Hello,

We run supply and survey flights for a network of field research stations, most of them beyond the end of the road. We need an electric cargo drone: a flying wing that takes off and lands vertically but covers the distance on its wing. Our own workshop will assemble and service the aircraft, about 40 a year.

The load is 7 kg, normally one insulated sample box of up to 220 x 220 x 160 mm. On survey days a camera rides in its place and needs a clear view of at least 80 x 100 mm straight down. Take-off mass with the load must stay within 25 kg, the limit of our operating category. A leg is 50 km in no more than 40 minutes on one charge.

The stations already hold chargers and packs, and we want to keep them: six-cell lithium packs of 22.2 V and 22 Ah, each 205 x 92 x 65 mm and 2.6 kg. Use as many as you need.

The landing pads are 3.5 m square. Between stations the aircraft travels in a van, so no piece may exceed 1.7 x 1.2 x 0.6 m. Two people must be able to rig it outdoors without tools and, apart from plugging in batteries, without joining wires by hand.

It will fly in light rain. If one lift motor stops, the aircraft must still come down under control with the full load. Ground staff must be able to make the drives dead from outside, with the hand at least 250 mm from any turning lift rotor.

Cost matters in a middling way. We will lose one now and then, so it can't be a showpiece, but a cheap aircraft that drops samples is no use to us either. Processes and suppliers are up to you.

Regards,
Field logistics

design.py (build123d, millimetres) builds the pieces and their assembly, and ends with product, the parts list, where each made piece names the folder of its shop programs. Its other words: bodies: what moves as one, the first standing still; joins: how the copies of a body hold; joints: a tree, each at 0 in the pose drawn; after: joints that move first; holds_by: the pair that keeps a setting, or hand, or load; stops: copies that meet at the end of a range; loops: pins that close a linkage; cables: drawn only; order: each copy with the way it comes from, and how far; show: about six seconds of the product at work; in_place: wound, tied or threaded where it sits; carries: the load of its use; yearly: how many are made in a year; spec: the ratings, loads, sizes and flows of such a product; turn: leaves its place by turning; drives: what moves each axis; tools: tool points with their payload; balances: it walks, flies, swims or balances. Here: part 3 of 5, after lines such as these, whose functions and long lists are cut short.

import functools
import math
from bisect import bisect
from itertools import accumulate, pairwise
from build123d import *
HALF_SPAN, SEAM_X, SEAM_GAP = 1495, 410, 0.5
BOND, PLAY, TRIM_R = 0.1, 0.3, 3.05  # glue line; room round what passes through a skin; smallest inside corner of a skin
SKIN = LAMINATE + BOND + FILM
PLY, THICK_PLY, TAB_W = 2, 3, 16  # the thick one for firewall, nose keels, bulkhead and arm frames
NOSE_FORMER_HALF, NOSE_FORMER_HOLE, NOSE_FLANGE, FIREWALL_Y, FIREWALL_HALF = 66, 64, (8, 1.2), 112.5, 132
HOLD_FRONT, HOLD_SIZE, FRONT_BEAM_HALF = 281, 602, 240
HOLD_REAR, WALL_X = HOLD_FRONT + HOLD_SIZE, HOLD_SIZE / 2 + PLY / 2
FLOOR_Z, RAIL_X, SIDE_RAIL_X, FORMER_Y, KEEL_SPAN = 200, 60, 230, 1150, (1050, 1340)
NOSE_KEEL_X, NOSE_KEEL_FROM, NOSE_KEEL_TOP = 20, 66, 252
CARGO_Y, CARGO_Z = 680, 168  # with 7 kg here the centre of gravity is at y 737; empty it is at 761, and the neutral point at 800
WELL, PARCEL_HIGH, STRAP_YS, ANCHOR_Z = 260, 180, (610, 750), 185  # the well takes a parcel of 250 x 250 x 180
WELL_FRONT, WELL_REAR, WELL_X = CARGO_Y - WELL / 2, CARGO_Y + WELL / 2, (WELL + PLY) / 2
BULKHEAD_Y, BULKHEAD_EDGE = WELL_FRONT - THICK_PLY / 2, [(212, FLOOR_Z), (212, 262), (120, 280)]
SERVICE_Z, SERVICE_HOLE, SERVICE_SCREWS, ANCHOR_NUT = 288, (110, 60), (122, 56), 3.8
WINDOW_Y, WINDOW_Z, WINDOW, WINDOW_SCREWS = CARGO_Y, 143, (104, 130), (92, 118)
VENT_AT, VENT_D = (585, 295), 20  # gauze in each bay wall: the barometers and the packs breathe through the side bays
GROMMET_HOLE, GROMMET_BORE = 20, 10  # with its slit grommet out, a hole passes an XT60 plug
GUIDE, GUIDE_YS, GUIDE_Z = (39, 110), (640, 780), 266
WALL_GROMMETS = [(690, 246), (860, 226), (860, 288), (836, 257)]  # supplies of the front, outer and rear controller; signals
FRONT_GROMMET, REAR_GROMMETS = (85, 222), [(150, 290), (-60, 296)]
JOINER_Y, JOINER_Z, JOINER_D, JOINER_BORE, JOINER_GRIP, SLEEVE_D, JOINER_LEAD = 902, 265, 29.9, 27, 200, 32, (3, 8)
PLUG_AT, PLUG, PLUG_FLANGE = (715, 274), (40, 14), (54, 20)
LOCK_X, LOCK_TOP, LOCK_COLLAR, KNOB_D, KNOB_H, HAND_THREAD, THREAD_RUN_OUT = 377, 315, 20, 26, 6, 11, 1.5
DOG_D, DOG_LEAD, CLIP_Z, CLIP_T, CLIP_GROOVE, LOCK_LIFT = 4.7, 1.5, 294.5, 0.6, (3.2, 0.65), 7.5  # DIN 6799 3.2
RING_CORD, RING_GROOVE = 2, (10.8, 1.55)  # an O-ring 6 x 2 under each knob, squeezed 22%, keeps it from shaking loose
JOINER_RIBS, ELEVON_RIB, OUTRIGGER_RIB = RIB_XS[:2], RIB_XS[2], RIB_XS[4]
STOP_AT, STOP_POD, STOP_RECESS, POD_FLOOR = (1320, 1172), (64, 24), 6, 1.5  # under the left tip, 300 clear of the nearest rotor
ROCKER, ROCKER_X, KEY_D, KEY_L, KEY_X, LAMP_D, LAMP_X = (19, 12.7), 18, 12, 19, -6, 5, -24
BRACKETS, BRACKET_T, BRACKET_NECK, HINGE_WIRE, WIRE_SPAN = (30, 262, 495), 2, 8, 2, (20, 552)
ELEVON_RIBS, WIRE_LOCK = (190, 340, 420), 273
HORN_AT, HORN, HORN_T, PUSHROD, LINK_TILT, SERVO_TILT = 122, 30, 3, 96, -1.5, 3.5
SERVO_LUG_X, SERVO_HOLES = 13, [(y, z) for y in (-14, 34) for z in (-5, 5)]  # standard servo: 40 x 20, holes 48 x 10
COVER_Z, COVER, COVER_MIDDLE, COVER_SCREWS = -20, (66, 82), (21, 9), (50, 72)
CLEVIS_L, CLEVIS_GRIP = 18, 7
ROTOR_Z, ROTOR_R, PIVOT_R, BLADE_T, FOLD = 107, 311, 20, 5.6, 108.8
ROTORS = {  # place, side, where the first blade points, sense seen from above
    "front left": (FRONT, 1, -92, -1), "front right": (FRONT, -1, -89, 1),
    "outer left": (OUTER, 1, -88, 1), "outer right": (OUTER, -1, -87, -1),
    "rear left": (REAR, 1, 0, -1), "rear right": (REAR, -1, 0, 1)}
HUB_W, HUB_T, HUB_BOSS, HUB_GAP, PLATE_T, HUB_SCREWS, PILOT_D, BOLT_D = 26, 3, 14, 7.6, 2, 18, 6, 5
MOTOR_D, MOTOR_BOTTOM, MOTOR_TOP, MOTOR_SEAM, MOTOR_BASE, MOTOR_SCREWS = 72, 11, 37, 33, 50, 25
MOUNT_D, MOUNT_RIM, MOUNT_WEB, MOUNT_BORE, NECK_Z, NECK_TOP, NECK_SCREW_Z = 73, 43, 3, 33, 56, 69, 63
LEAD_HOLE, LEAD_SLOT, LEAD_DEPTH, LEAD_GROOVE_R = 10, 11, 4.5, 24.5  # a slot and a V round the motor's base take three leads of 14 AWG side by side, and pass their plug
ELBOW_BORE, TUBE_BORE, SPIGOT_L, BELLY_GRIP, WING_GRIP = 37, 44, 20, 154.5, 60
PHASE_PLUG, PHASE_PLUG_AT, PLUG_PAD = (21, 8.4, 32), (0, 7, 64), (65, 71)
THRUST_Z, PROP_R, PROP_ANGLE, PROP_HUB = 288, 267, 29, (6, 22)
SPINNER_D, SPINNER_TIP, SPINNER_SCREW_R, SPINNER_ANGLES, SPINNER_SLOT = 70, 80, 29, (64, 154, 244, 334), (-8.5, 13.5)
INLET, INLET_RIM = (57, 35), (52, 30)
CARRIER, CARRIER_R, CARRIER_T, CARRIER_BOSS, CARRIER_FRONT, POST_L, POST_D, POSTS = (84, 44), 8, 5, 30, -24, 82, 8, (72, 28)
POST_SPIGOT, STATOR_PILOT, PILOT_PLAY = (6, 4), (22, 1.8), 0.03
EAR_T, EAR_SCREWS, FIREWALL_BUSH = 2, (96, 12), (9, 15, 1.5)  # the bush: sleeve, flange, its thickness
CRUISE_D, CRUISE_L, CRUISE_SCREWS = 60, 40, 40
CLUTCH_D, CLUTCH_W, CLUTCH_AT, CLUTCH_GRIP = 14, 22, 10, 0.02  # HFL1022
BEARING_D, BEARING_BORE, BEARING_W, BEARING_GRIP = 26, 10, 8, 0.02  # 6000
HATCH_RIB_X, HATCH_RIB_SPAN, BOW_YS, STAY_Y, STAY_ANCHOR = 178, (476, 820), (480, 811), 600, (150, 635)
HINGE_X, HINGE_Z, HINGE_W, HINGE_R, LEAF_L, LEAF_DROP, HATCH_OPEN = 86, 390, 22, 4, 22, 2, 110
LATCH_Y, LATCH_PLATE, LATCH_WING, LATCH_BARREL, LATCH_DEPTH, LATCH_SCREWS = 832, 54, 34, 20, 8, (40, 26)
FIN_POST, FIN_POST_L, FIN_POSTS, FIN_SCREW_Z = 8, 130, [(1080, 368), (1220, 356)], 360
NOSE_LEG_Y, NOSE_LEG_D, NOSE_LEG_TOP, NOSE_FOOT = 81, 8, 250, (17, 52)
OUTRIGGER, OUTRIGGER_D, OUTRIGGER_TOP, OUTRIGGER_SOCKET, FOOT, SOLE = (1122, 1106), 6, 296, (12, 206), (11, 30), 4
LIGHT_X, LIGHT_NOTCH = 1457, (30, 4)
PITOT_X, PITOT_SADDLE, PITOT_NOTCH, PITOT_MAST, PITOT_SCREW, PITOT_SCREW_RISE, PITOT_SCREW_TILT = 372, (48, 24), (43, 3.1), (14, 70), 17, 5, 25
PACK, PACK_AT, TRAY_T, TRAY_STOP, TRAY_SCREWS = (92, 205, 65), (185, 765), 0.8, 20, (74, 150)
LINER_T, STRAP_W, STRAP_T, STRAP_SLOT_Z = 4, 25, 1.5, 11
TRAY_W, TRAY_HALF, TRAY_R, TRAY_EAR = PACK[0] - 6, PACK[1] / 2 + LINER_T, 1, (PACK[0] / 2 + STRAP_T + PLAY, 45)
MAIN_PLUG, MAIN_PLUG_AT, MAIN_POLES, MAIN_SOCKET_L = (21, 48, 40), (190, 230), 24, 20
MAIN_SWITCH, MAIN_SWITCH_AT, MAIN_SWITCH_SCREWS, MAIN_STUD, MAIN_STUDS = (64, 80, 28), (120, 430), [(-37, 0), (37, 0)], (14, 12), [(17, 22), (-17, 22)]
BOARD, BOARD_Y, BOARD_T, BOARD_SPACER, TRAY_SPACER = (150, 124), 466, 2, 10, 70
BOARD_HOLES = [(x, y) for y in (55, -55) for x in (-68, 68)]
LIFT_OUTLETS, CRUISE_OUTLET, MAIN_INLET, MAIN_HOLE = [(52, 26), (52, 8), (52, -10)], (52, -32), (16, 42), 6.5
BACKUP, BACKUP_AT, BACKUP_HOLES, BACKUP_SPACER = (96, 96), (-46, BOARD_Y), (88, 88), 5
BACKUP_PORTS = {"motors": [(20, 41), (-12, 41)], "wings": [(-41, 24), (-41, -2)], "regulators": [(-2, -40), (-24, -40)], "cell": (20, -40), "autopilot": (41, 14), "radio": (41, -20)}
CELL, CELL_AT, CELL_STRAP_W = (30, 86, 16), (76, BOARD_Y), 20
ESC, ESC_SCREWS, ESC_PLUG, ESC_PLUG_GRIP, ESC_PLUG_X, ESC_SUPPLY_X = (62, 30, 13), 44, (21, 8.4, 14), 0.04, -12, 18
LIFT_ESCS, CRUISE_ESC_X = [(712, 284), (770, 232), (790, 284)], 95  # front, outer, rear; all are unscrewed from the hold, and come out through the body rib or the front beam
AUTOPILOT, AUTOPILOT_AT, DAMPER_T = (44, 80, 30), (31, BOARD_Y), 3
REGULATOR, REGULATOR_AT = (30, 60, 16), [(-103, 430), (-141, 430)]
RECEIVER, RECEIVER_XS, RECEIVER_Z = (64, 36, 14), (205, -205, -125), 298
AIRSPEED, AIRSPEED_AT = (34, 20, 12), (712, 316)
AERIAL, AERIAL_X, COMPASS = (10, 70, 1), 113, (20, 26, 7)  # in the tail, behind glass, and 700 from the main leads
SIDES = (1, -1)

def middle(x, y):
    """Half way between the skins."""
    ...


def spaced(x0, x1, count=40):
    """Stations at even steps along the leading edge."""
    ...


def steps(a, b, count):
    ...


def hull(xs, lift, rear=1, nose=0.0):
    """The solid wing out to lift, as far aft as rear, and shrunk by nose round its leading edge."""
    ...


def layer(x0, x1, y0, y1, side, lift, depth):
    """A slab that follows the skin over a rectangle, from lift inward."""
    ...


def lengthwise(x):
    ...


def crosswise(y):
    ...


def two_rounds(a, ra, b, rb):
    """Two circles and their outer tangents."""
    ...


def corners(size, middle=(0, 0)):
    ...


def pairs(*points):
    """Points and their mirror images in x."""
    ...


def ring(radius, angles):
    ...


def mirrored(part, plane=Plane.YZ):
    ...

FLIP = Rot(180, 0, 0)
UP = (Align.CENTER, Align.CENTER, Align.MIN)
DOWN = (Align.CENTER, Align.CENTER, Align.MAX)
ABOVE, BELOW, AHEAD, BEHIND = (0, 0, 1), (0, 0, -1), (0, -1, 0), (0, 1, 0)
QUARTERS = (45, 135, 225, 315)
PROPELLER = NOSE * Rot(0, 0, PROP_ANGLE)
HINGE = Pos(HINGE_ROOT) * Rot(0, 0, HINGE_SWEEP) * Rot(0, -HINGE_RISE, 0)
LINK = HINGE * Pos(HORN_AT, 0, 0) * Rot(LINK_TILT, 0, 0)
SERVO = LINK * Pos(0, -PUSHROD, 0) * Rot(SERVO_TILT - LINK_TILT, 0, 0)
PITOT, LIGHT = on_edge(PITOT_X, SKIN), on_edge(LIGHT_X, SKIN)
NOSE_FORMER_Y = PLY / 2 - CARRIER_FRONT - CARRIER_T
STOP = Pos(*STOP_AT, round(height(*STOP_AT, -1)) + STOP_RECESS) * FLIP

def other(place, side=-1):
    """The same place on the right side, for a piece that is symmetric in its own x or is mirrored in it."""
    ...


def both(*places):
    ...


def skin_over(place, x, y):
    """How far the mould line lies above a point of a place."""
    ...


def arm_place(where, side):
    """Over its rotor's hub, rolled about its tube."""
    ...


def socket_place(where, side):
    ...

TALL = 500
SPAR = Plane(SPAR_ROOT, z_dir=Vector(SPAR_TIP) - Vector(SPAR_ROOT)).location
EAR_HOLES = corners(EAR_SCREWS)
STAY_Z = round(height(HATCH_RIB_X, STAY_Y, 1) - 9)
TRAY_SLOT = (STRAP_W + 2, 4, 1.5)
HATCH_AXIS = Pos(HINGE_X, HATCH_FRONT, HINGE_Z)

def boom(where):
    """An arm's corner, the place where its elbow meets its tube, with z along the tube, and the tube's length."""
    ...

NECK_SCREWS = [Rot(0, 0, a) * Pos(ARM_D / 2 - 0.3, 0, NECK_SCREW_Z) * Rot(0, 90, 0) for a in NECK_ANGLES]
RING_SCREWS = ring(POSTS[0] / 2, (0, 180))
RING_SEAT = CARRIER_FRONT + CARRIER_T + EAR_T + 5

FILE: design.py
def make_inlet_ring():
    """Closes the nose round the spinner, and lets the cooling air in."""
    with BuildSketch() as crescents:
        Ellipse(INLET_RIM[0] - 1.5, INLET_RIM[1] - 1.5)
        Circle(SPINNER_D / 2, mode=Mode.SUBTRACT)
        fillet(crescents.vertices(), 1)
    with BuildPart() as part:
        with BuildSketch(Plane.XY.offset(PLAY)):
            Ellipse(*INLET)
            Circle(12, mode=Mode.SUBTRACT)
            add(crescents.sketch, mode=Mode.SUBTRACT)
        extrude(amount=1.4)
        with BuildSketch(Plane.XY.offset(PLAY)):
            Ellipse(*INLET_RIM)
            Ellipse(INLET_RIM[0] - 1.5, INLET_RIM[1] - 1.5, mode=Mode.SUBTRACT)
        extrude(amount=-6)
        with Locations([(x, y, PLAY) for x, y in RING_SCREWS]):
            Cylinder(4.8, PLAY - CARRIER_FRONT - CARRIER_T - EAR_T, align=DOWN)
        with Locations([(x, y, RING_SEAT) for x, y in RING_SCREWS]):
            Cylinder(3.2, 30, align=UP, mode=Mode.SUBTRACT)
            Cylinder(1.7, 10, align=DOWN, mode=Mode.SUBTRACT)
    return part.part


def make_cruise_stator():
    with BuildPart() as part:
        Cylinder(25, CRUISE_L - 11, align=UP)
        Cylinder((STATOR_PILOT[0] - PILOT_PLAY) / 2, STATOR_PILOT[1], align=DOWN)
        Hole(10)
        with Locations(ring(CRUISE_SCREWS / 2, QUARTERS)):
            Cylinder(2, 8, align=UP, mode=Mode.SUBTRACT)
    return part.part


def make_cruise_bell():
    """It has no bearings of its own: its steel hub rides on the shaft by the clutch, between a bearing and the other bell."""
    with BuildPart() as part:
        with Locations((0, 0, CRUISE_L)):
            Cylinder(CRUISE_D / 2, CRUISE_L - 7, align=DOWN)
            with Locations((0, 0, -10)):
                Cylinder(25.5, CRUISE_L, align=DOWN, mode=Mode.SUBTRACT)
            with PolarLocations(21.5, 8):
                Cylinder(3.5, 10, align=DOWN, mode=Mode.SUBTRACT)
        with Locations((0, 0, POST_L / 2 - BOND)):
            Cylinder(CLUTCH_D / 2 + 2.5, POST_L / 2 - BOND, align=DOWN)
            Cylinder(7, POST_L / 2 - BOND + STATOR_PILOT[1], align=DOWN)
            CounterBoreHole(BEARING_BORE / 2 + PLAY, (CLUTCH_D - CLUTCH_GRIP) / 2, POST_L / 2 - BOND - CLUTCH_AT)
    return part.part


# Legs, lights and pitot

def make_nose_leg_socket():
    """A box that is bonded between the keels and against the firewall."""
    back, width = FIREWALL_Y - THICK_PLY / 2 - NOSE_LEG_Y, 2 * (NOSE_KEEL_X - BOND) - THICK_PLY
    with BuildPart() as part:
        with Locations((0, back, NOSE_KEEL_TOP)):
            Box(width, back + 9, 27, align=(Align.CENTER, Align.MAX, Align.MAX))
            with Locations((0, -2, -2)):
                Box(width - 4, back + 9, 23, align=(Align.CENTER, Align.MAX, Align.MAX), mode=Mode.SUBTRACT)
            Box(3, back, 27, align=(Align.CENTER, Align.MAX, Align.MAX))
        with Locations((0, 0, NOSE_KEEL_TOP)):
            Cylinder(7, 40, align=DOWN)
        Cylinder(NOSE_LEG_D / 2 + BOND, NOSE_LEG_TOP, align=UP, mode=Mode.SUBTRACT)
    return part.part


def make_nose_foot():
    d, h = NOSE_FOOT
    with BuildPart() as part:
        Cone(d / 2 - 1, d / 2, h, align=UP)
        fillet(part.edges().group_by(Axis.Z)[0], 6.5)
        fillet(part.edges().group_by(Axis.Z)[-1], 1.5)
        with Locations((0, 0, SOLE)):
            Cylinder(NOSE_LEG_D / 2 + BOND, h, align=UP, mode=Mode.SUBTRACT)
    return part.part

@functools.cache
def make_left_outrigger_socket():
    """A pad on the rib takes the weight; a flange on each skin takes a knock on the foot."""
    (x, y), (d, low), rib = OUTRIGGER, OUTRIGGER_SOCKET, OUTRIGGER_RIB - PLY / 2
    with BuildPart() as part:
        with Locations((x, y, low)):
            Cylinder(d / 2, OUTRIGGER_TOP + 4 - low, align=UP)
        add([layer(x - 22, rib - PLAY, y - 16, y + 16, side, -BOND, 2) for side in SIDES])
        with Locations((rib, y, OUTRIGGER_TOP - 2)):
            Box(rib - x, 4, 32, align=(Align.MAX, Align.CENTER, Align.MAX))
            Box(2.5, 20, 32, align=(Align.MAX, Align.CENTER, Align.MAX))
        with Locations(OUTRIGGER):
            Cylinder(OUTRIGGER_D / 2 + BOND, OUTRIGGER_TOP, align=UP, mode=Mode.SUBTRACT)
    return part.part


def make_right_outrigger_socket():
    return mirrored(make_left_outrigger_socket())


def make_outrigger_foot():
    d, h = FOOT
    with BuildPart() as part:
        Cylinder(d / 2, h, align=UP)
        fillet(part.edges().group_by(Axis.Z)[0], 2)
        with BuildSketch(Plane.YZ):
            Polygon((0, 0), (30, 0), (36, 3), (35, 5), (12, 6), (0, 13), align=None)
        extrude(amount=d / 2 - 1, both=True)
        with Locations((0, 0, SOLE)):
            Cylinder(OUTRIGGER_D / 2 + BOND, h, align=UP, mode=Mode.SUBTRACT)
    return part.part


@functools.cache
def make_left_light_holder():
    with BuildPart() as part:
        with Locations(LIGHT * Pos(0, SKIN, 0)):  # a foot that is bonded between the skins
            Box(LIGHT_NOTCH[0], 12, 30, align=(Align.CENTER, Align.MIN, Align.CENTER))
        add(hull(spaced(LIGHT_X - 27, LIGHT_X + 13, 12), -BOND, 0.7), mode=Mode.INTERSECT)
        with BuildSketch(Plane(LIGHT)):  # a tongue through their notch
            with Locations((0, LIGHT_NOTCH[1] / 2 - 1.1)):
                RectangleRounded(LIGHT_NOTCH[0] - 2 * BOND, LIGHT_NOTCH[1] + 2, TRIM_R - BOND)
        extrude(amount=5.5, both=True)
        with BuildSketch(Plane(LIGHT * Pos(0, -PLAY, 0) * Rot(90, 0, 0))):
            SlotOverall(60, 12)
        extrude(amount=4, taper=15)
        with Locations(LIGHT * Rot(90, 0, 0)):
            Cylinder(2.6, 40, mode=Mode.SUBTRACT)
    return part.part


def make_right_light_holder():
    return mirrored(make_left_light_holder())


def make_tip_light():
    with BuildPart() as part:
        with BuildSketch(Plane.XZ.offset(PLAY + 4)):
            SlotOverall(26, 8)
        extrude(amount=5)
        fillet(part.faces().sort_by(Axis.Y)[0].edges(), 3.5)
        with Locations(Pos(0, -PLAY - 4, 0) * Rot(90, 0, 0)):
            Cylinder(2.5, 8, align=DOWN)
            Cone(3.8, 1.2, 9, align=UP)  # the lens
    return part.part


PITOT_XS = steps(PITOT_X - 30, PITOT_X + 30, 6)
PITOT_SEAT = SKIN + 2.6
PITOT_FIXINGS = [PITOT * Pos(PITOT_SCREW, -PITOT_SEAT, 0) * Rot(90, 0, 0), PITOT * Pos(-PITOT_SCREW, 1, PITOT_SCREW_RISE) * Rot(90 - PITOT_SCREW_TILT, 0, 0) * Pos(0, 0, PITOT_SEAT)]
PITOT_TIP = Pos(PITOT.position) * Pos(0, -PITOT_MAST[1], 0) * Rot(90, 0, 0)


def make_pitot_mast():
    with BuildPart() as part:
        with BuildSketch(Plane(PITOT * Pos(0, -PITOT_SEAT, 0) * Rot(90, 0, 0))):
            SlotOverall(*PITOT_SADDLE)
        extrude(amount=-12)
        fillet(part.faces().sort_by(Axis(PITOT.position, Plane(PITOT).y_dir))[0].edges(), 2.5)
        with Locations(PITOT_TIP):
            Cone(PITOT_MAST[0] / 2, PITOT_MAST[0] / 2 - 1, PITOT_MAST[1] + 6, align=DOWN)
        add(hull(PITOT_XS, SKIN + 2 * BOND), mode=Mode.SUBTRACT)
        with Locations(PITOT_TIP):
            Cylinder(4.1, 25, align=DOWN, mode=Mode.SUBTRACT)
            Cylinder(2.5, 100, align=DOWN, mode=Mode.SUBTRACT)
        with Locations(PITOT_FIXINGS):
            Cylinder(1.25, 20, align=DOWN, mode=Mode.SUBTRACT)
            Cylinder(2.3, 20, align=UP, mode=Mode.SUBTRACT)
    return part.part


def make_pitot_backer():
    with BuildPart() as part:
        with Locations(PITOT * Pos(0, SKIN + 0.8, 0)):
            Box(PITOT_SADDLE[0], 9, 50, align=(Align.CENTER, Align.MIN, Align.CENTER))
        add(hull(PITOT_XS, -BOND / 2, 0.5), mode=Mode.INTERSECT)
        with Locations(PITOT_TIP):
            Cylinder(2.5, 100, align=DOWN, mode=Mode.SUBTRACT)
        with Locations(PITOT_FIXINGS):
            Cylinder(0.9, 20, align=DOWN, mode=Mode.SUBTRACT)
    return part.part


def make_pitot_tube():
    with BuildPart() as part:
        Cylinder(5.5, 55, align=UP)
        fillet(part.edges().group_by(Axis.Z)[-1], 4)
        Cylinder(4, 24, align=DOWN)
        Hole(1)
    return part.part


# Circuit boards

def make_power_board():
    with BuildPart() as part:
        with BuildSketch():
            RectangleRounded(*BOARD, 4)
            with Locations(BOARD_HOLES):
                Circle(1.6, mode=Mode.SUBTRACT)
            with Locations(pairs(MAIN_INLET)):  # for the two main leads
                Circle(MAIN_HOLE / 2, mode=Mode.SUBTRACT)
        extrude(amount=BOARD_T)
    return part.part


def make_backup_board():
    with BuildPart() as part:
        with BuildSketch():
            RectangleRounded(*BACKUP, 3)
            with Locations(corners(BACKUP_HOLES)):
                Circle(1.6, mode=Mode.SUBTRACT)
        extrude(amount=1.6)
    return part.part


# Bought parts

def rod(d, length, bore=0):
    with BuildPart() as part:
        Cylinder(d / 2, length, align=UP)
        if bore:
            Hole(bore / 2)
    return part.part


def screw(d, length, head, high, key, dome=0):
    with BuildPart() as part:
        Cylinder(head / 2, high, align=UP)
        fillet(part.edges().group_by(Axis.Z)[-1], dome or high / 10)
        Cylinder(d / 2, length, align=DOWN)
        with BuildSketch(Plane.XY.offset(high)):
            RegularPolygon(key / 2, 6, major_radius=False)
        extrude(amount=-0.6 * high, mode=Mode.SUBTRACT)
    return part.part


def cap_screw(d, length):
    return screw(d, length, *{2: (3.8, 2, 1.5), 3: (5.5, 3, 2.5), 4: (7, 4, 3)}[d])


def button_screw(d, length):
    return screw(d, length, 5.7, 1.65, 2, 1.4)


def tapping_screw(d, length):
    return screw(d, length, *{2.2: (4.2, 1.8, 1.5, 0.8), 2.9: (5.5, 2.4, 2, 1)}[d])


def nut(d, flats, high, collar=0):
    with BuildPart() as part:
        with BuildSketch():
            RegularPolygon(flats / 2, 6, major_radius=False)
        extrude(amount=high)
        if collar:
            Cylinder(flats * 0.47, high + collar, align=UP)
        Hole(d / 2)
    return part.part


def make_insert(d, length):
    with BuildPart() as part:
        Cylinder((d + 1) / 2, length, align=DOWN)
        Hole(d / 2)
    return part.part


def make_anchor_nut():
    """Its flange is bonded behind a plate."""
    with BuildPart() as part:
        Cylinder(5, 0.8, align=UP)
        Cylinder(2.1, ANCHOR_NUT, align=UP)
        Hole(1.5)
    return part.part


def make_set_screw():
    with BuildPart() as part:
        Cylinder(1.5, 5, align=DOWN)
        chamfer(part.edges().group_by(Axis.Z)[0], 0.35)
        with BuildSketch():
            RegularPolygon(0.75, 6, major_radius=False)
        extrude(amount=-2, mode=Mode.SUBTRACT)
    return part.part


def make_lock_ring():
    with BuildPart() as part:
        Torus(3 + RING_CORD / 2, RING_CORD / 2)
    return part.part


def make_phase_plug():  # plug and socket as one piece
    with BuildPart() as part:
        Box(*PHASE_PLUG, align=UP)
        fillet(part.edges().filter_by(Axis.Z), 3)
    return part.part


def make_plug_pad():
    """Round the motor's half of the plug; it keeps the pair still in the mount."""
    with BuildPart() as part:
        with BuildSketch():
            Circle(MOUNT_BORE / 2 + 0.5)
            with Locations(PHASE_PLUG_AT[:2]):
                RectangleRounded(*PHASE_PLUG[:2], 3, mode=Mode.SUBTRACT)
        extrude(amount=PLUG_PAD[1] - PLUG_PAD[0])
    return part.part


def make_clip():
    with BuildPart() as part:
        add(rod(7, 0.6, CLIP_GROOVE[0]))
        Box(7, 2.7, 2, align=(Align.MAX, Align.CENTER, Align.CENTER), mode=Mode.SUBTRACT)
    return part.part


def make_vent():
    with BuildPart() as part:
        Cylinder(VENT_D / 2, PLY, align=DOWN)
        Cylinder(VENT_D / 2 + 2, 1.5, align=UP)
        with PolarLocations(5, 4):  # behind gauze
            Hole(3)
    return part.part


def make_main_socket():
    """Through the bulkhead, about its front face; z points forward."""
    with BuildPart() as part:
        with BuildSketch(Plane.XY.offset(MAIN_SOCKET_L)):
            RectangleRounded(*MAIN_PLUG[:2], 3)
        extrude(amount=-MAIN_SOCKET_L - THICK_PLY)
        Box(MAIN_PLUG[0] + 10, MAIN_PLUG[1] + 10, 1.5, align=UP)
        Box(MAIN_PLUG[0] - 4, MAIN_PLUG[1] - 4, 26, mode=Mode.SUBTRACT)
    return part.part


def make_main_plug():
    """On a pack's leads."""
    with BuildPart() as part:
        with BuildSketch(Plane.XY.offset(-THICK_PLY)):
            RectangleRounded(*MAIN_PLUG[:2], 3)
        extrude(amount=-MAIN_PLUG[2])
        Box(MAIN_PLUG[0] - 4.1, MAIN_PLUG[1] - 4.1, 25)
    return part.part


def make_main_switch():
    with BuildPart() as part:
        add(box_unit(MAIN_SWITCH, fins=8))
        with BuildSketch():
            SlotOverall(MAIN_SWITCH[0] + 22, 14)
            with Locations(MAIN_SWITCH_SCREWS):
                Circle(1.7, mode=Mode.SUBTRACT)
        extrude(amount=2)
        with Locations([(x, y, MAIN_SWITCH[2] - 3) for x, y in MAIN_STUDS]):  # M6 studs under their boots, with the leads' lugs
            Cylinder(MAIN_STUD[0] / 2, MAIN_STUD[1] + 3, align=UP)
    return part.part


def make_controller():
    """The socket in its face takes phases, sensor and throttle."""
    with BuildPart() as part:
        add(box_unit(ESC, ESC_HOLES, 4))
        with BuildSketch(Plane((ESC_PLUG_X, 0, ESC[2]))):
            RectangleRounded(ESC_PLUG[0] - 3, ESC_PLUG[1] - 3, 2, rotation=90)
        extrude(amount=-8, mode=Mode.SUBTRACT)
    return part.part


def make_controller_plug():
    with BuildPart() as part:
        with BuildSketch():
            RectangleRounded(*ESC_PLUG[:2], 3, rotation=90)
        extrude(amount=ESC_PLUG[2])
        with BuildSketch():
            RectangleRounded(ESC_PLUG[0] - 3, ESC_PLUG[1] - 3 + ESC_PLUG_GRIP, 2, rotation=90)
        extrude(amount=-7)
        chamfer(part.edges().group_by(Axis.Z)[0], 0.5)
    return part.part


def make_cell_strap():
    """Round the backup cell, through the shelf."""
    with BuildPart() as part:
        with BuildSketch(Plane.XZ):
            with Locations((0, (CELL[2] - PLY) / 2)):
                RectangleRounded(CELL[0] + 2 * STRAP_T, CELL[2] + PLY + 2 * STRAP_T, STRAP_T)
                Rectangle(CELL[0], CELL[2] + PLY, mode=Mode.SUBTRACT)
        extrude(amount=CELL_STRAP_W / 2, both=True)
    return part.part


def make_key_switch():
    """About the face of its panel; the key is drawn out."""
    with BuildPart() as part:
        Cylinder(KEY_D / 2 + 1.5, 2, align=UP)
        Cylinder(KEY_D / 2, KEY_L, align=DOWN)
        Box(6, 1.5, 16, mode=Mode.SUBTRACT)
    return part.part


def make_lamp():
    with BuildPart() as part:
        Cylinder(LAMP_D / 2, STOP_RECESS + POD_FLOOR + 6, align=UP)
        fillet(part.edges().group_by(Axis.Z)[-1], 2.4)
        Cylinder(LAMP_D / 2 + 1, 1.5, align=DOWN)
    return part.part


def make_pushrod():
    with BuildPart() as part:
        Cylinder(1.5, PUSHROD - 2 * (CLEVIS_L - CLEVIS_GRIP), align=DOWN)
    return part.part


def make_blade_bolt():
    with BuildPart() as part:
        add(screw(4, 20, 9, 4, 3))
        Cylinder(BOLT_D / 2 - 0.01, 12, align=DOWN)
    return part.part


def make_tall_spacer():
    with BuildPart() as part:
        with BuildSketch():
            RegularPolygon(2.75, 6, major_radius=False)
        extrude(amount=TRAY_SPACER)
        Cylinder(1.5, 6, align=DOWN)
        with Locations((0, 0, TRAY_SPACER)):
            Hole(1.5, 8)
    return part.part


def make_grommet():  # slit along one side, and hollow
    with BuildPart() as part:
        Cylinder(GROMMET_HOLE / 2, PLY)
        with Locations((0, 0, PLY / 2)):
            Cylinder(GROMMET_HOLE / 2 + 2, 1.5, align=UP)
        with Locations((0, 0, -PLY / 2)):
            Cone(GROMMET_HOLE / 2 - 0.5, GROMMET_HOLE / 2 + 0.5, 2, align=DOWN)
        Hole(GROMMET_BORE / 2)
    return part.part


def box_unit(size, holes=(), fins=0):
    """A cased unit on z = 0, with M3 holes in its underside."""
    with BuildPart() as part:
        Box(*size, align=UP)
        fillet(part.edges().filter_by(Axis.Z), 3)
        if fins:
            with Locations((0, 0, size[2])), GridLocations(0, size[1] / (fins + 1), 1, fins):
                Box(size[0], 2, 3, align=DOWN, mode=Mode.SUBTRACT)
        if holes:
            with Locations(holes):
                Cylinder(1.5, 7, align=UP, mode=Mode.SUBTRACT)
    return part.part


def make_pack():
    with BuildPart() as part:
        Box(*PACK, align=UP)
        fillet(part.edges().filter_by(Axis.X), 5)
    return part.part


def antenna(outline, place, screws):
    """Hangs under the skin on posts with M3 holes."""
    with BuildPart() as part:
        extrude(Pos(0, 0, -2) * outline, -12)
        with Locations([(x, y, skin_over(place, x, y) - BOND) for x, y in screws]):
            Cylinder(3, 12, align=DOWN)
            Cylinder(1.5, 9, align=DOWN, mode=Mode.SUBTRACT)
    return part.part


def make_strap():
    """Threaded through the empty tray's ears, and closed over the pack."""
    side, top, low = PACK[0] / 2, TRAY_T + LINER_T + PACK[2], STRAP_SLOT_Z + TRAY_SLOT[1] / 2 - STRAP_T
    back = TRAY_EAR[0] + TRAY_T
    with BuildPart() as part:
        with BuildSketch(Plane.XZ):
            Polygon((0, top), (side, top), (side, low), (back + STRAP_T, low), (back + STRAP_T, 2 * TRAY_STOP), (back, 2 * TRAY_STOP), (back, low + STRAP_T), (side + STRAP_T, low + STRAP_T),
                    (side + STRAP_T, top + STRAP_T), (0, top + STRAP_T), align=None)
            mirror(about=Plane.YZ)
        extrude(amount=STRAP_W / 2, both=True)
    return part.part


def make_cargo_strap():
    """As it lies over the largest parcel, with its buckle at the side."""
    low, top = ANCHOR_Z - CARGO_Z - 10, PARCEL_HIGH + STRAP_T
    with BuildPart() as part:
        with BuildSketch(Plane.XZ):
            RectangleRounded(WELL, 2 * top, 3 + STRAP_T)
            RectangleRounded(WELL - 2 * STRAP_T, 2 * PARCEL_HIGH, 3, mode=Mode.SUBTRACT)
            with Locations((WELL / 2, top - 40)):
                Rectangle(6, 30, align=(Align.MIN, Align.CENTER))
            with Locations((0, low)):
                Rectangle(2 * WELL, TALL, align=(Align.CENTER, Align.MAX), mode=Mode.SUBTRACT)
        extrude(amount=STRAP_W / 2, both=True)
        with Locations(Pos(0, 0, ANCHOR_Z - CARGO_Z) * Rot(0, 90, 0)):  # the eyelets
            Cylinder(1.6, 2 * WELL, mode=Mode.SUBTRACT)
    return part.part


def make_root_socket():
    """About the seam, with z toward the wing."""
    with BuildPart() as part:
        with BuildSketch(Plane.XY.offset(-0.5)):
            RectangleRounded(*PLUG, 3)
        extrude(amount=-18)
        with Locations((0, 0, -0.5 - PLY)):
            Box(*PLUG_FLANGE, 1.5, align=DOWN)
        Box(PLUG[0] - 5, PLUG[1] - 5, 16, mode=Mode.SUBTRACT)
    return part.part


def make_root_plug():
    with BuildPart() as part:
        with BuildSketch(Plane.XY.offset(0.5)):
            RectangleRounded(*PLUG, 3)
        extrude(amount=14)
        with Locations((0, 0, 0.5 + PLY)):
            Box(*PLUG_FLANGE, 1.5, align=UP)
        Box(PLUG[0] - 5.4, PLUG[1] - 5.4, 14)
    return part.part


def make_servo_case():
    """With its output along x, at the origin."""
    with BuildPart() as part:
        with Locations((4, 10, 0)):
            Box(38, 40, 20, align=(Align.MIN, Align.CENTER, Align.CENTER))
        with BuildSketch(Plane.YZ.offset(SERVO_LUG_X)):
            with Locations((10, 0)):
                Rectangle(54, 18)
            with Locations(SERVO_HOLES):
                Circle(1.7, mode=Mode.SUBTRACT)
        extrude(amount=2.5)
        with Locations(Rot(0, 90, 0)):
            Cylinder(3, 12, align=UP, mode=Mode.SUBTRACT)
    return part.part


def make_servo_arm():
    with BuildPart() as part:
        with BuildSketch(Plane.YZ):
            add(two_rounds(Vector(0, 0), 6, Vector(0, -HORN), 3.5))
            with Locations((0, -HORN)):
                Circle(1.03, mode=Mode.SUBTRACT)
        extrude(amount=HORN_T / 2, both=True)
        with Locations(Rot(0, 90, 0)):
            Cylinder(2.98, 12, align=UP)
    return part.part


def make_clevis():
    """About its pin, which runs along x; the M3 end points along y."""
    with BuildPart() as part:
        with BuildSketch(Plane.YZ):
            with Locations((CLEVIS_L / 2 - 1.5, 0)):
                RectangleRounded(CLEVIS_L + 3, 6, 1)
            Circle(1.02, mode=Mode.SUBTRACT)
        extrude(amount=3.5, both=True)
        Box(HORN_T + 0.4, 18, 8, mode=Mode.SUBTRACT)
        with Locations(Pos(0, CLEVIS_L, 0) * Rot(-90, 0, 0)):
            Cylinder(1.5, CLEVIS_L - 9, align=DOWN, mode=Mode.SUBTRACT)
    return part.part


def make_latch_housing():
    with BuildPart() as part:
        with BuildSketch():
            RectangleRounded(LATCH_PLATE, LATCH_PLATE, 8)
            with Locations(corners(LATCH_SCREWS)):
                Circle(1.25, mode=Mode.SUBTRACT)
        extrude(amount=2)
        Cylinder(LATCH_BARREL / 2, LATCH_DEPTH - 0.2, align=DOWN)
        with Locations((0, 0, 2)):
            CounterBoreHole(4.5, 8, 3)
    return part.part


def make_latch_spindle():
    with BuildPart() as part:
        with Locations((0, 0, -1)):
            Cylinder(7.9, 3, align=UP)
            Box(15, 2.5, 6, align=UP)
            Cylinder(4.47, LATCH_DEPTH - 1, align=DOWN)
        with Locations((0, 0, 2.3)):
            Box(LATCH_WING, 2.5, 4, align=UP)
        with Locations((0, 0, -LATCH_DEPTH - 3.9)):
            Box(6, 6, 4, align=UP)
            Cylinder(1.5, 9, align=UP, mode=Mode.SUBTRACT)
    return part.part


def make_switch():
    """A rocker that snaps into a panel at z = 0."""
    with BuildPart() as part:
        Box(*ROCKER, 11, align=DOWN)
        Box(7.8, 4.8, 17.1, align=DOWN)
        Box(21, 15, 2, align=UP)
        with BuildSketch(Plane.XZ):
            Polygon((-8.3, 2), (8.3, 2), (8.3, 5.1), (-8.3, 3.1), align=None)
        extrude(amount=5, both=True)
    return part.part


# Where the copies stand

ARMS = [arm_place(where, side) for where, side, _, _ in ROTORS.values()]
SOCKETS = [socket_place(where, side) for where, side, _, _ in ROTORS.values()]
UNITS = [place * Rot(row[0][2], 0, 0) for place, row in zip(ARMS, ROTORS.values())]
HUBS = [place * Rot(0, 0, row[2]) for place, row in zip(UNITS, ROTORS.values())]
PIVOTS = [hub * Rot(0, 0, a) * Pos(PIVOT_R, 0, 0) for hub in HUBS for a in (0, 180)]
SENSES = [row[3] for row in ROTORS.values() for _ in SIDES]
HUB_UNDERSIDE = -HUB_GAP / 2 - PLATE_T
NOSE_FORMER, FIREWALL, FRONT_BEAM, BULKHEAD, REAR_BEAM = (crosswise(y).location for y in (NOSE_FORMER_Y, FIREWALL_Y, HOLD_FRONT - PLY / 2, BULKHEAD_Y, HOLD_REAR + PLY / 2))
WALL, SEAM = lengthwise(WALL_X).location, lengthwise(SEAM_X).location
LIFT_ESC_PLACES = [place * Rot(0, 0, 90 - 90 * side) for side in SIDES for y, z in LIFT_ESCS for place in [other(WALL * Pos(y, z, PLY / 2), side)]]
CRUISE_ESC_PLACES = [FRONT_BEAM * Pos(side * CRUISE_ESC_X, SERVICE_Z, PLY / 2) * Rot(0, 0, -90) for side in SIDES]
ESC_HOLES = ring(ESC_SCREWS / 2, (0, 180))
ESC_PLUGS = [place * Pos(ESC_PLUG_X, 0, ESC[2]) for place in LIFT_ESC_PLACES + CRUISE_ESC_PLACES]
GROMMETS = [*both(*[WALL * Pos(p) for p in WALL_GROMMETS]), *[FRONT_BEAM * Pos(p) for p in pairs(FRONT_GROMMET)], *[REAR_BEAM * Pos(p) for p in REAR_GROMMETS]]
TUBES = [place * boom(row[0])[1] for place, row in zip(ARMS, ROTORS.values())]
JOINERS = both(SEAM * Pos(JOINER_Y, JOINER_Z, -JOINER_GRIP))
EAR_PLACES = [NOSE_FORMER * Pos(x, THRUST_Z + y) for x, y in EAR_HOLES]
ANCHORS = both(*[lengthwise(WELL_X).location * Pos(y, ANCHOR_Z) for y in STRAP_YS])
HINGE_ENDS = both(HATCH_AXIS * Pos(HINGE_W / 2, 0, 0) * Rot(0, -90, 0))
LOCKS = [Pos(side * LOCK_X, JOINER_Y, 0) * Rot(0, 0, 90 - 90 * side) for side in SIDES]
LINK_PINS = [LINK * Pos(0, y, -HORN) for y in (-PUSHROD, 0)]
CLEVISES = [LINK_PINS[0], LINK_PINS[1] * Rot(0, 0, 180)]
SERVO_COVER_SCREWS = [SERVO * Pos(x, y, COVER_Z) * FLIP for x, y in corners(COVER_SCREWS, COVER_MIDDLE)]
WINDOW_PLACES = [Pos(x, y, WINDOW_Z) * FLIP for x, y in corners(WINDOW_SCREWS, (0, WINDOW_Y))]
SERVICE_PLACES = [FRONT_BEAM * Pos(p) for p in corners(SERVICE_SCREWS, (0, SERVICE_Z))]
BOARD_Z = FLOOR_Z + BOARD_SPACER
SHELF_Z = BOARD_Z + BOARD_T + TRAY_SPACER + PLY
BACKUP_Z = SHELF_Z + BACKUP_SPACER
SHELF_UNIT = Pos(*AUTOPILOT_AT, SHELF_Z)
RECEIVER_PLACES = [REAR_BEAM * Pos(x, RECEIVER_Z, PLY / 2) for x in RECEIVER_XS]
MAIN_PLUGS = [BULKHEAD * Pos(x, z, THICK_PLY / 2) for x, z in pairs(MAIN_PLUG_AT)]
WIRE_LOCKS = both(HINGE * Pos(WIRE_LOCK, 0, -HINGE_WIRE / 2 - 5) * FLIP)
AIRSPEED_PLACE = WALL * Pos(*AIRSPEED_AT, PLY / 2)
KEEL_FACES = [other(lengthwise(FIN_POST / 2 + PLY).location * Pos(y, middle(0, y)), side) for (y, _), side in zip(FIN_POSTS, (-1, 1))]
AERIALS = [*[crosswise(FORMER_Y - PLY / 2).location * Pos(side * AERIAL_X, middle(AERIAL_X, FORMER_Y)) for side in (-1, 1)], KEEL_FACES[0]]  # command link, traffic, cellular
COMPASS_PLACE = KEEL_FACES[1]
KEY, LAMP = STOP * Pos(KEY_X, 0, 0), STOP * Pos(LAMP_X, 0, -POD_FLOOR)


# Words for the product's description

WHITE, GREY, TEAL, BLACK, ANODISED = "#dedee0 paint", "#6b6c78 paint", "#2fb0c4 paint", "#1c1c1e plastic", "black anodised"
HANDS = ("left", "right")


def listed(vector):
    return [round(v, 4) for v in vector]


def at(place, *point):
    return listed((place * Pos(*point)).position if point else place.position)


def along(place, *direction):
    return listed((place * Pos(*direction)).position - place.position)


def batch(name, k, size):
    """The k-th set of so many copies."""
    return [f"{name}-{k * size + n + 1}" for n in range(size)]


def made(name, material, finish, **more):
    return {name: {"folder": name.lower().replace(" ", "_"), "material": material, "finish": finish, **more}}


def unit(bought, grams, finish=BLACK, material="aluminium", **more):
    return {"bought": bought, "grams": grams, "finish": finish, "material": material, **more}


def thread(d, start, end, male=False):
    return {"male": male, "d": d, "pitch": {3: 0.5, 4: 0.7, 6: 1, 8: 1.25, 12: 0.75}[d], "from": list(start), "to": list(end)}


def tapped(d, points, z0, z1):
    return [thread(d, (x, y, z0), (x, y, z1)) for x, y in points]


def glued(base, *copies):
    return [[copy, base, "glue"] for copy in copies]


def pressed(base, *copies):
    return [[copy, base, "press"] for copy in copies]


def put(copies, way=None, travel=30):
    step = {"put": [copies] if isinstance(copies, str) else copies}
    return {**step, "from": listed(way), "travel": travel} if way else step


def fitted(name, steps, way, travel):
    """A group that is built aside, and then put in."""
    return [{"group": name, "steps": steps}, put("@" + name, way, travel)]


def through_hatch(copies, *moves):
    """Let down through the open hatch, and then moved home."""
    return {**put(copies), "path": [*map(listed, moves), [0, 0, 220]]}


def blade_name(n):
    return f"{'Anticlockwise' if SENSES[n] > 0 else 'Clockwise'} blade-{SENSES[:n + 1].count(SENSES[n])}"


ARM_NAMES, TUBE_NAMES = ([f"{where} {part}-{n}" for where in ("Front", "Outer", "Rear") for n in (1, 2)] for part in ("arm", "tube"))
FRAME_NAMES = [f"Arm frame {letter}" for letter in "ABCD"]
RIB_NAMES = [f"Rib {letter}" for letter in "ABCDEFG"]
BOWS, COLLARS = ["Front hatch bow-1", "Rear hatch bow-1"], ["Front collar-1", "Rear collar-1"]
SOCKET_NAMES = ["Left arm socket-1", "Right arm socket-1", "Left wing socket-1", "Right wing socket-1", "Right arm socket-2", "Left arm socket-2"]
BELLY_SOCKETS = SOCKET_NAMES[:2] + SOCKET_NAMES[4:]
BELLY, DECK, LID = "Lower body lining-1", "Upper body lining-1", "Hatch lining-1"
TAIL_UNITS = [("Traffic antenna-1", "Compass-1"), ("Radio antenna-1", "Cellular antenna-1")]  # on each side's tail former and keel rib


def lift_steps(k, name):
    """One lift unit. The arm is bonded in on the jig, with its lead drawn through; the motor's plug is mated below the neck, and pushed up into it."""
    up, down, out, n = along(UNITS[k], 0, 0, 1), along(UNITS[k], 0, 0, -1), along(TUBES[k], 0, 0, -1), k + 1
    washers = batch("Blade washer", k, 4)
    rotor = [put(f"Rotor hub-{n}"), put(washers[::2], down), put([blade_name(2 * k), blade_name(2 * k + 1)], down), put(washers[1::2], down),
             put(f"Hub plate-{n}", down), put(batch("Blade bolt", k, 2), up), put(batch("Blade nut", k, 2), down)]
    motor = [put(f"Motor mount-{n}"), put([f"Lift stator-{n}", f"Lift bell-{n}"], down), put(batch("Motor screw", k, 4), up),
             *fitted(f"{name} plug", [put(f"Phase plug-{n}"), put(f"Plug pad-{n}", down)], up, 20)]
    return [*fitted(f"{name} arm", [put(TUBE_NAMES[k]), put(ARM_NAMES[k], out, SPIGOT_L + 10)], out, boom(ROTORS[name][0])[2]), *fitted(f"{name} motor", motor, down, 45),
            *[put(copy, along(UNITS[k] * seat, 0, 0, 1), 12) for copy, seat in zip(batch("Neck screw", k, 4), NECK_SCREWS)],
            *fitted(f"{name} rotor", rotor, down, 20), put(batch("Hub screw", k, 2), down)]


def wing_steps(k, hand):
    """One wing. Its frame is threaded onto joiner and spar, takes its leads, and is bonded between the skins in a jig that copies the body's sleeve and bushes."""
    side, n, title = SIDES[k], k + 1, hand.capitalize()
    hinge, servo, link = (other(place, side) for place in (HINGE, SERVO, LINK))
    outboard, inboard, under, up_the_spar = (side, 0, 0), (-side, 0, 0), along(servo, 0, 0, -1), along(other(SPAR, side), 0, 0, 1)
    root = [put(f"Root rib-{n}"), put([*batch("Root pin", k, 2), f"Wing lug-{n}", f"Root plug-{n}"], outboard, 45)]
    web = [put(f"Rear web-{n}"), put(batch("Hinge bracket", k, 3), along(hinge, 0, -1, 0))]
    frame = [put(f"{title} servo frame-1"), put(batch("Cover insert", k, 4), under, 12)]
    servo_steps = [put(f"{title} servo cover-1"), put([f"Servo case-{n}", f"Servo arm-{n}"], along(servo, 0, 0, 1), 50), put(batch("Servo screw", k, 4), along(servo, -side, 0, 0), 12)]
    rod_steps = [put(f"Pushrod-{n}"), *[put(f"{name}-{2 * k + end}", along(link, 0, way, 0), 15) for end, way in ((1, -1), (2, 1)) for name in ("Pushrod nut", "Clevis")]]
    skeleton = [put(f"Joiner-{n}"), put(f"Joiner tip-{n}", inboard, 15), *fitted(f"{hand} root", root, inboard, JOINER_GRIP + 60), *[put(f"{name}-{n}", outboard, 200) for name in ("Rib A", "Spar link", "Rib B", "Lead bush")],
                put(f"Spar-{n}", up_the_spar, 220), put(f"{title} wing socket-1", ABOVE, 80), *[put(f"{rib}-{n}", up_the_spar, 520) for rib in RIB_NAMES[2:]],
                put(f"{title} outrigger socket-1", AHEAD, 160), *fitted(f"{hand} web", web, BEHIND, 30)]
    pod_steps = [put("Switch pod-1"), put("Key switch-1", BELOW), put(["Key nut-1", "Live lamp-1"], ABOVE)]
    pod, switch = (fitted("switch pod", pod_steps, ABOVE, 30), [put("Arming switch-1", BELOW)]) if side > 0 else ([], [])
    steps_ = [put(f"Lower {hand} wing-1"), put(f"Lower {hand} lining-1", ABOVE, 80), *pod, *fitted(f"{hand} servo frame", frame, along(servo, 0, 0, 1), 60),
              put([f"{title} light holder-1", f"{title} nose tape-1"], ABOVE, 60), *fitted(f"{hand} wing frame", skeleton, ABOVE, 120),
              *fitted(f"{hand} upper skin", [put(f"Upper {hand} wing-1"), put(f"Upper {hand} lining-1", BELOW, 80)], ABOVE, 80),
              *switch, put(("Red light-1", "Green light-1")[k], along(other(LIGHT, side), 0, -1, 0), 15),
              {"put": [f"{title} elevon-1"], "path": [along(hinge, 0, 12, 0), along(hinge, 0, 0, -60)]}, put(f"Wire insert-{n}", along(hinge, 0, 0, -1), 15),
              put(f"Hinge wire-{n}", along(hinge, side, 0, 0), 600), put(f"Wire screw-{n}", along(hinge, 0, 0, -1), 15),
              *fitted(f"{hand} servo", servo_steps, under, 45), put(batch("Cover screw", k, 4), under, 12), *fitted(f"{hand} pushrod", rod_steps, along(link, 0, 0, -1), 20),
              put(batch("Clevis screw", k, 2), along(link, -side, 0, 0), 14), put(batch("Clevis nut", k, 2), along(link, side, 0, 0), 8),
              put(f"Outrigger-{n}", BELOW, 100), put(f"Outrigger foot-{n}", BELOW, 40)]
    return [put(f"Lock ring-{n}", ABOVE), put(f"Hand screw-{n}", ABOVE, 40), put(f"Screw clip-{n}", outboard, 45), put(f"Root seal-{n}", outboard, 15), {"group": f"{hand} wing", "steps": steps_},
            {**put(f"@{hand} wing", outboard, JOINER_GRIP + 20), "aside": {f"{name}-{n}": [0, 0, LOCK_LIFT] for name in ("Hand screw", "Screw clip")}}]


def bay_steps(k, hand):
    """One side bay with its tail former, pushed onto the rear beam's tabs."""
    n, outboard, inboard = k + 1, (SIDES[k], 0, 0), (-SIDES[k], 0, 0)
    rib = [put(f"Body rib-{n}"), put([*batch("Root bush", k, 2), f"Root socket-{n}"], inboard, 25)]
    bay = [put(f"Bay wall-{n}"), put([*batch("Grommet", k, 4), f"Vent-{n}"], outboard, 15), put(batch("Lift controller", k, 3) + ["Airspeed sensor-1"] * (not k), outboard),
           put(batch("Controller screw", k, 6), inboard, 15), put(batch("Controller plug", k, 3), outboard, 15), put([*batch("Cable guide", k, 2), f"Tail former-{n}"], inboard), put(f"Keel rib-{n}", inboard),
           put(TAIL_UNITS[k][0], AHEAD, 15), put(TAIL_UNITS[k][1], outboard, 15),
           put([f"{name}-{n}" for name in FRAME_NAMES], outboard), *fitted(f"{hand} body rib", rib, outboard, 30)]
    return [*fitted(f"{hand} bay", bay, outboard, 30), *fitted(f"{hand} lock", [put(f"Lock block-{n}"), put(f"Lock insert-{n}", ABOVE, 15)], ABOVE, 120)]


def frame_steps():
    """The body's frame, tabbed together and lined up on the sleeve before its glue sets."""
    deck = [put("Equipment floor-1"), put([*batch("Pack tray", 0, 2), *batch("Regulator", 0, 2), *batch("Board spacer", 0, 4), "Main switch-1"], ABOVE),
            put([*batch("Switch nut", 0, 2), *batch("Spacer screw", 0, 4)], BELOW), put([*batch("Tray liner", 0, 2), *batch("Tray screw", 0, 8), *batch("Switch screw", 0, 2)], ABOVE),
            put(batch("Tray nut", 0, 8), BELOW)]
    front = [put("Front beam-1"), put([*batch("Grommet", 4, 2), *batch("Service nut", 0, 4), *batch("Cruise controller", 0, 2)], AHEAD), put(batch("Controller screw", 3, 4), BEHIND, 15),
             put(batch("Controller plug", 3, 2), AHEAD, 15)]
    return [put("Floor-1"), put(batch("Floor rail", 0, 2), BELOW), put("Cargo stop-1", BEHIND),
            *[step for k, side in enumerate(SIDES) for step in (put(f"Well wall-{k + 1}", (side, 0, 0)), put(batch("Anchor nut", k, 2), (side, 0, 0), 15))],
            *fitted("equipment floor", deck, ABOVE, 40), put(batch("Side rail", 0, 2), BELOW), *fitted("bulkhead", [put("Bulkhead-1"), put(batch("Main socket", 0, 2), AHEAD)], ABOVE, 100),
            *fitted("front beam", front, AHEAD, 30), put(batch("Nose keel", 0, 2), AHEAD), *fitted("firewall", [put("Firewall-1"), put(batch("Firewall bush", 0, 4), BEHIND, 15)], ABOVE, 80),
            put("Nose leg socket-1", AHEAD, 60), *fitted("rear beam", [put("Rear beam-1"), put(batch("Grommet", 5, 2), AHEAD, 15), put(["GNSS receiver-1", "Radio-1", "Traffic receiver-1"], AHEAD)], BEHIND, 30),
            *[step for k, hand in enumerate(HANDS) for step in bay_steps(k, hand)], put(batch("Fin post", 0, 2), ABOVE, 150), put("Sleeve-1", (1, 0, 0), 2 * SEAM_X + 10)]


def drive_steps():
    """The nose drive as a cartridge: spigots and pilots line up its bores, and the shaft slides through."""
    motors = [{"group": f"cruise motor {n}", "steps": [put(f"Carrier plate-{n}"), put([f"Outer ring-{n}", f"Inner ring-{n}"], way, 15), put([f"Cruise stator-{n}", f"Cruise bell-{n}"], -Vector(way)),
                                                      put(f"Sprag clutch-{n}", -Vector(way), 40), put(batch("Cruise screw", n - 1, 4), way, 15)]} for n, way in ((2, BEHIND), (1, AHEAD))]
    return [*motors, put("@cruise motor 2"), put(batch("Carrier post", 0, 4), AHEAD), put("@cruise motor 1", AHEAD, 50), put(batch("Carrier ear", 0, 2), AHEAD), put(batch("Post screw", 0, 4), AHEAD),
            put("Nose shaft-1", BEHIND, 170), put("Thrust shim-1", AHEAD, 60), put("Drive pin-1", along(PROPELLER, 1, 0, 0), 20)]

def wing_joins(k, hand):
    """The spar is bonded where the joiner is, and slides in the outer ribs, so that the skins are free to grow."""
    n, title, lower, upper = k + 1, hand.capitalize(), f"Lower {hand} lining-1", f"Upper {hand} lining-1"
    ribs_ = [f"{rib}-{n}" for rib in RIB_NAMES]
    between_skins = [*ribs_, f"Root rib-{n}", f"Rear web-{n}", *[f"{title} {name}-1" for name in ("nose tape", "wing socket", "outrigger socket")]]
    return [*glued(lower, f"Lower {hand} wing-1", upper, *between_skins, f"{title} servo frame-1", f"{title} light holder-1"), *glued(upper, f"Upper {hand} wing-1", *between_skins),
            *glued(f"Spar-{n}", *ribs_[:2], f"Spar link-{n}"), *glued(f"Joiner-{n}", f"Root rib-{n}", *ribs_[:2], f"Spar link-{n}", f"Joiner tip-{n}"), *glued(ribs_[1], f"Spar link-{n}", f"Lead bush-{n}"),
            *glued(f"{title} wing socket-1", *ribs_[1:3]), *glued(f"Root rib-{n}", *batch("Root pin", k, 2), f"Wing lug-{n}", f"Root plug-{n}"),
            *glued(f"Rear web-{n}", *batch("Hinge bracket", k, 3), *ribs_[3:]), *glued(f"{title} outrigger socket-1", ribs_[4], f"Outrigger-{n}"),
            *glued(f"Outrigger-{n}", f"Outrigger foot-{n}"),
            *glued(f"{title} light holder-1", ("Red light-1", "Green light-1")[k]), *pressed(f"{title} elevon-1", f"Wire insert-{n}"),
            *pressed(f"{title} servo frame-1", *batch("Cover insert", k, 4))]


def side_joins(k, hand):
    n, title = k + 1, hand.capitalize()
    frames, rails = [f"{name}-{n}" for name in FRAME_NAMES], [f"{name}-{n}" for name in ("Floor rail", "Well wall", "Side rail")]
    return [*glued(f"Body rib-{n}", *batch("Root bush", k, 2), f"Root socket-{n}", f"Root seal-{n}", f"Lock block-{n}", "Sleeve-1", *frames),
            *glued(f"Bay wall-{n}", "Sleeve-1", "Rear beam-1", f"Tail former-{n}", f"Vent-{n}", *frames, *batch("Cable guide", k, 2)), *glued("Sleeve-1", f"Lock block-{n}"),
            *glued(BELLY_SOCKETS[k], BELLY, *frames[:2]), *glued(BELLY_SOCKETS[k + 2], BELLY, *frames[2:]),
            *glued(f"Keel rib-{n}", "Fin post-1", "Fin post-2", f"Tail former-{n}", TAIL_UNITS[k][1]), *glued(f"Tail former-{n}", TAIL_UNITS[k][0]), *glued(COLLARS[k], f"Fin post-{n}", "Upper body-1"),
            *glued(BELLY, *rails), *glued("Floor-1", *rails[:2]), *glued("Cargo stop-1", rails[1]),
            *glued("Equipment floor-1", *rails, f"Regulator-{n}"), *glued("Bulkhead-1", f"Main socket-{n}"), *glued(f"Pack tray-{n}", f"Tray liner-{n}"),
            *glued(f"Nose keel-{n}", BELLY, "Firewall-1", "Front beam-1", "Nose leg socket-1"), *glued(f"Hatch rib-{n}", LID, *BOWS),
            *pressed(f"Lock block-{n}", f"Lock insert-{n}"), *glued(f"Well wall-{n}", *batch("Anchor nut", k, 2)),
            *pressed(f"{title} body leaf-1", f"Hinge barrel-{n}"), *pressed(f"{title} hatch leaf-1", f"Hinge pin-{n}"),
            *[[f"Pack strap-{n}", copy, "tie"] for copy in (f"Pack-{n}", f"Pack tray-{n}")]]


# Cables

BLACK_LEAD, RED_LEAD, WHITE_LEAD = "black rubber", "red rubber", "white rubber"
MAIN_LEAD, SUPPLY_LEAD, PHASE_LEAD, CONTROL_LEAD, SIGNAL_LEAD = 8.5, 4.5, 3.5, 2.5, 2  # over the silicone: 6, 12, 14 and 18 AWG, and a bundle of signal cores
# The cores of a run: diameter, finish, and where each lies across the run and over it
SUPPLY, CONTROL_SUPPLY = ([(d, finish, way * (d + BOND) / 2, 0) for finish, way in ((RED_LEAD, 1), (BLACK_LEAD, -1))] for d in (SUPPLY_LEAD, CONTROL_LEAD))
PHASES = [(d, finish, *at) for (d, finish), at in zip([(PHASE_LEAD, BLACK_LEAD)] * 3 + [(SIGNAL_LEAD, WHITE_LEAD)], corners((PHASE_LEAD + BOND, PHASE_LEAD + BOND)))]
FLAT_PHASES = [(PHASE_LEAD, BLACK_LEAD, n * (PHASE_LEAD + BOND / 2), 0) for n in (-1, 0, 1)]
SERVO_CORE = 1.5  # 22 AWG: minus, plus and signal; the light takes the first two
SERVO_CORES = [(SERVO_CORE, finish, *at) for finish, at in zip((BLACK_LEAD, RED_LEAD, WHITE_LEAD), ring(0.6 * SERVO_CORE, (0, 120, 240)))]


def laid(points, bend, across):
    """Straight runs with the widest bends that fit, up to the radius bend: each point with the way on, and the way across."""
    spots = [Vector(p) for p in points]
    ways = [(b - a).normalized() for a, b in pairwise(spots)]
    turns = [a.get_angle(b) for a, b in pairwise(ways)]
    needs = [0, *[math.tan(math.radians(turn / 2)) for turn in turns], 0]
    rooms = [(b - a).length / max(m + n, 0.001) for (a, b), (m, n) in zip(pairwise(spots), pairwise(needs))]
    course = [(spots[0], ways[0], Vector(across))]
    for k, turn in enumerate(turns):
        if turn > 0.1:
            r, pivot, flank = min(bend, *rooms[k:k + 2]), Axis((0, 0, 0), ways[k].cross(ways[k + 1])), course[-1][2]
            inward = pivot.direction.cross(ways[k]) * r
            centre = spots[k + 1] - ways[k] * r * needs[k + 1] + inward
            course += [(centre - inward.rotate(pivot, a), ways[k].rotate(pivot, a), flank.rotate(pivot, a)) for a in steps(0, turn, math.ceil(turn / 31))]
    course.append((spots[-1], ways[-1], course[-1][2]))
    return course[:1] + [b for a, b in pairwise(course) if (b[0] - a[0]).length > 0.01]


def loom(cores, bend, across, points):
    """Leads side by side in the airframe."""
    course = laid(points, bend, across)
    return [{"d": d, "finish": finish, "through": [["airframe", listed(p + flank * u + way.cross(flank) * v), listed(way)] for p, way, flank in course]} for d, finish, u, v in cores]


def cable(d, *points, finish=BLACK_LEAD):
    return loom([(d, finish, 0, 0)], 5 * d, ABOVE, points)[0]


def sided(side, points):
    return [(side * x, y, z) for x, y, z in points]


def down_the_arm(where):
    """From the tube's inner end round the elbow to the plug in the neck."""
    (_, seam, length), (x, y, z) = boom(where), PHASE_PLUG_AT
    tube, neck = arm_place(where, 1) * seam, arm_place(where, 1) * Rot(where[2], 0, 0)
    return [at(tube, 0, 0, length - 50), *[at(neck, x, y, z + PHASE_PLUG[2] + rise) for rise in (16, 0)]]


def motor_leads(place):
    """From the winding over the motor's base, along the mount's slot, and up to the plug: the phases from one side, the index sensor's lead from the other."""
    (_, y, plug), z = PHASE_PLUG_AT, MOTOR_BASE + LEAD_DEPTH / 2
    run = lambda start, end: [at(place, 0, *p) for p in ((start, MOTOR_TOP), (start, z), (end, z), (end, plug))]
    return [*loom(FLAT_PHASES, 11.2, along(place, 1, 0, 0), run(LEAD_GROOVE_R + 5, y)), cable(SIGNAL_LEAD, *run(-LEAD_GROOVE_R - 4, y - 3), finish=WHITE_LEAD)]


def on_board(x, y, top):
    """Up from a plug on the power board."""
    return [(x, BOARD_Y + y, z) for z in (BOARD_Z + BOARD_T, top)]


def on_backup(x, y, top=324):
    """Up from a plug on the backup board."""
    return [(BACKUP_AT[0] + x, BACKUP_AT[1] + y, z) for z in (BACKUP_Z + 1.6, top)]


def into_autopilot(dx, dy, top=334):
    return [(AUTOPILOT_AT[0] + dx, AUTOPILOT_AT[1] + dy, z) for z in (top, SHELF_Z + DAMPER_T + AUTOPILOT[2])]


GUIDE_X = HOLD_SIZE / 2 - GUIDE[0] + 12


def into_bay(dx, dz):
    """The signal leads' way: round the cargo and a pack, through both guides and their grommet."""
    y, z = WALL_GROMMETS[3]
    return [(150, 508 - dx, 324 + dz), (GUIDE_X - 20 + dx, 566, 296 + dz), (GUIDE_X + dx, 612, z + dz), (GUIDE_X + dx, y - dx, z + dz), (WALL_X + 22 - dx, y - dx, z + dz)]


def from_beam(side, z):
    """From the rear beam through both guides to the front of the hold."""
    return sided(side, [(GUIDE_X, 835, z), (GUIDE_X, 600, z), (170, 530, z + 32)])


def stay(side):
    """A cord from the floor to the hatch's rib, 490 long: it is taut when the hatch is fully open"""
    return {"d": 2, "finish": BLACK_LEAD, "through": [["airframe", [side * STAY_ANCHOR[0], STAY_ANCHOR[1], FLOOR_Z], list(ABOVE)],
                                                      ["hatch", [side * (HATCH_RIB_X - PLY), STAY_Y, STAY_Z], list(ABOVE)]]}


MAIN_Y, MAIN_X = BULKHEAD_Y - (THICK_PLY + MAIN_SOCKET_L) / 2, MAIN_PLUG_AT[0] - MAIN_PLUG[0] / 2
LOW_POLE, HIGH_POLE = (MAIN_PLUG_AT[1] + way * MAIN_POLES / 2 for way in (-1, 1))
SIGNAL_SEATS = ring(3, range(0, 360, 60))  # round the wing's loom, in their grommet
ROOT_BACKS = (SEAM_X - 18.5, SEAM_X + 14.5)  # of the socket and of the plug


def main_leads():
    """The string: the board's minus, right pack, link, left pack, main switch, the board's plus. Each regulator is fed from both its ends, ahead of the switch."""
    (inlet, y), (outlet, _) = ((MAIN_SWITCH_AT[0] + x, MAIN_SWITCH_AT[1] + y) for x, y in MAIN_STUDS)
    r, z = MAIN_STUD[0] / 2, FLOOR_Z + MAIN_SWITCH[2] + MAIN_STUD[1] / 2
    link = [(MAIN_X, MAIN_Y, HIGH_POLE), (150, MAIN_Y, HIGH_POLE), (100, MAIN_Y, 272)]
    leads = [cable(MAIN_LEAD, (MAIN_X, MAIN_Y, LOW_POLE), (inlet, MAIN_Y, LOW_POLE), (inlet, y + 28, z), (inlet, y + r, z), finish=RED_LEAD),
             cable(MAIN_LEAD, (outlet, y + r, z), (outlet, BOARD_Y + MAIN_INLET[1], z), *on_board(*MAIN_INLET, 248)[::-1], finish=RED_LEAD),
             cable(MAIN_LEAD, *sided(-1, [(MAIN_X, MAIN_Y, LOW_POLE), (130, MAIN_Y, LOW_POLE), (90, BOARD_Y + MAIN_INLET[1], 244), *on_board(*MAIN_INLET, 244)[::-1]])),
             cable(MAIN_LEAD, *link, *sided(-1, link[::-1]), finish="blue rubber")]
    for way, (x, middle_y), port in zip(SIDES, REGULATOR_AT, BACKUP_PORTS["regulators"]):
        front, back, low, tap = middle_y - REGULATOR[1] / 2, middle_y + REGULATOR[1] / 2, FLOOR_Z + REGULATOR[2] / 2, 2 * way - MAIN_PLUG_AT[0]
        leads += [cable(CONTROL_LEAD, (inlet - 2 * way, y - r, z), (inlet - 2 * way, 378 + 2 * way, z), (90, 378 + 2 * way, low), (x, 378 + 2 * way, low), (x, front, low), finish=RED_LEAD),
                  cable(CONTROL_LEAD, (tap, MAIN_Y - MAIN_SOCKET_L / 2, LOW_POLE), (tap, 500 + 2 * way, LOW_POLE), (x, back + 22, low), (x, back, low)),
                  *loom(CONTROL_SUPPLY, 16, (1, 0, 0), [*[(x - 3, front + 8 + 4 * way, top) for top in (FLOOR_Z + REGULATOR[2], 320 + 6 * way)], *on_backup(*port, 320 + 6 * way)[::-1]])]
    x, y, z = CELL_AT[0], CELL_AT[1] - CELL[1] / 2, SHELF_Z + CELL[2] / 2
    return leads + loom(CONTROL_SUPPLY, 14, (1, 0, 0), [(x, y, z), (x, y - 20, z), (20, y - 20, 320), *on_backup(*BACKUP_PORTS["cell"], 320)[::-1]])


def pack_leads(side):
    """From the far end of a pack's top, 300 long, so that its plug is drawn with ease."""
    (x, z), back, top, end = MAIN_PLUG_AT, WELL_FRONT + MAIN_PLUG[2], FLOOR_Z + TRAY_T + LINER_T + PACK[2], PACK_AT[1] + PACK[1] / 2 - 14
    run = lambda dx, pole: sided(side, [(x, back, pole), (x, back + 24 - (pole - z) / 2, pole), (PACK_AT[0] + dx, back + 64 - (pole - z) / 2, top + 30), *[(PACK_AT[0] + dx, end, top + rise) for rise in (30, 0)]])
    poles = (LOW_POLE, HIGH_POLE)[::side]
    data = [*[(x, MAIN_Y, z + MAIN_PLUG[1] / 2 + rise) for rise in (0, 30)], (120, 530, 338)]
    return [cable(MAIN_LEAD, *run(14, poles[0]), finish=RED_LEAD), cable(MAIN_LEAD, *run(-14, poles[1])), cable(CONTROL_LEAD, *run(0, z), finish=WHITE_LEAD),
            cable(CONTROL_LEAD, *sided(side, data), *into_autopilot(side * 12, 34, 338), finish=WHITE_LEAD)]
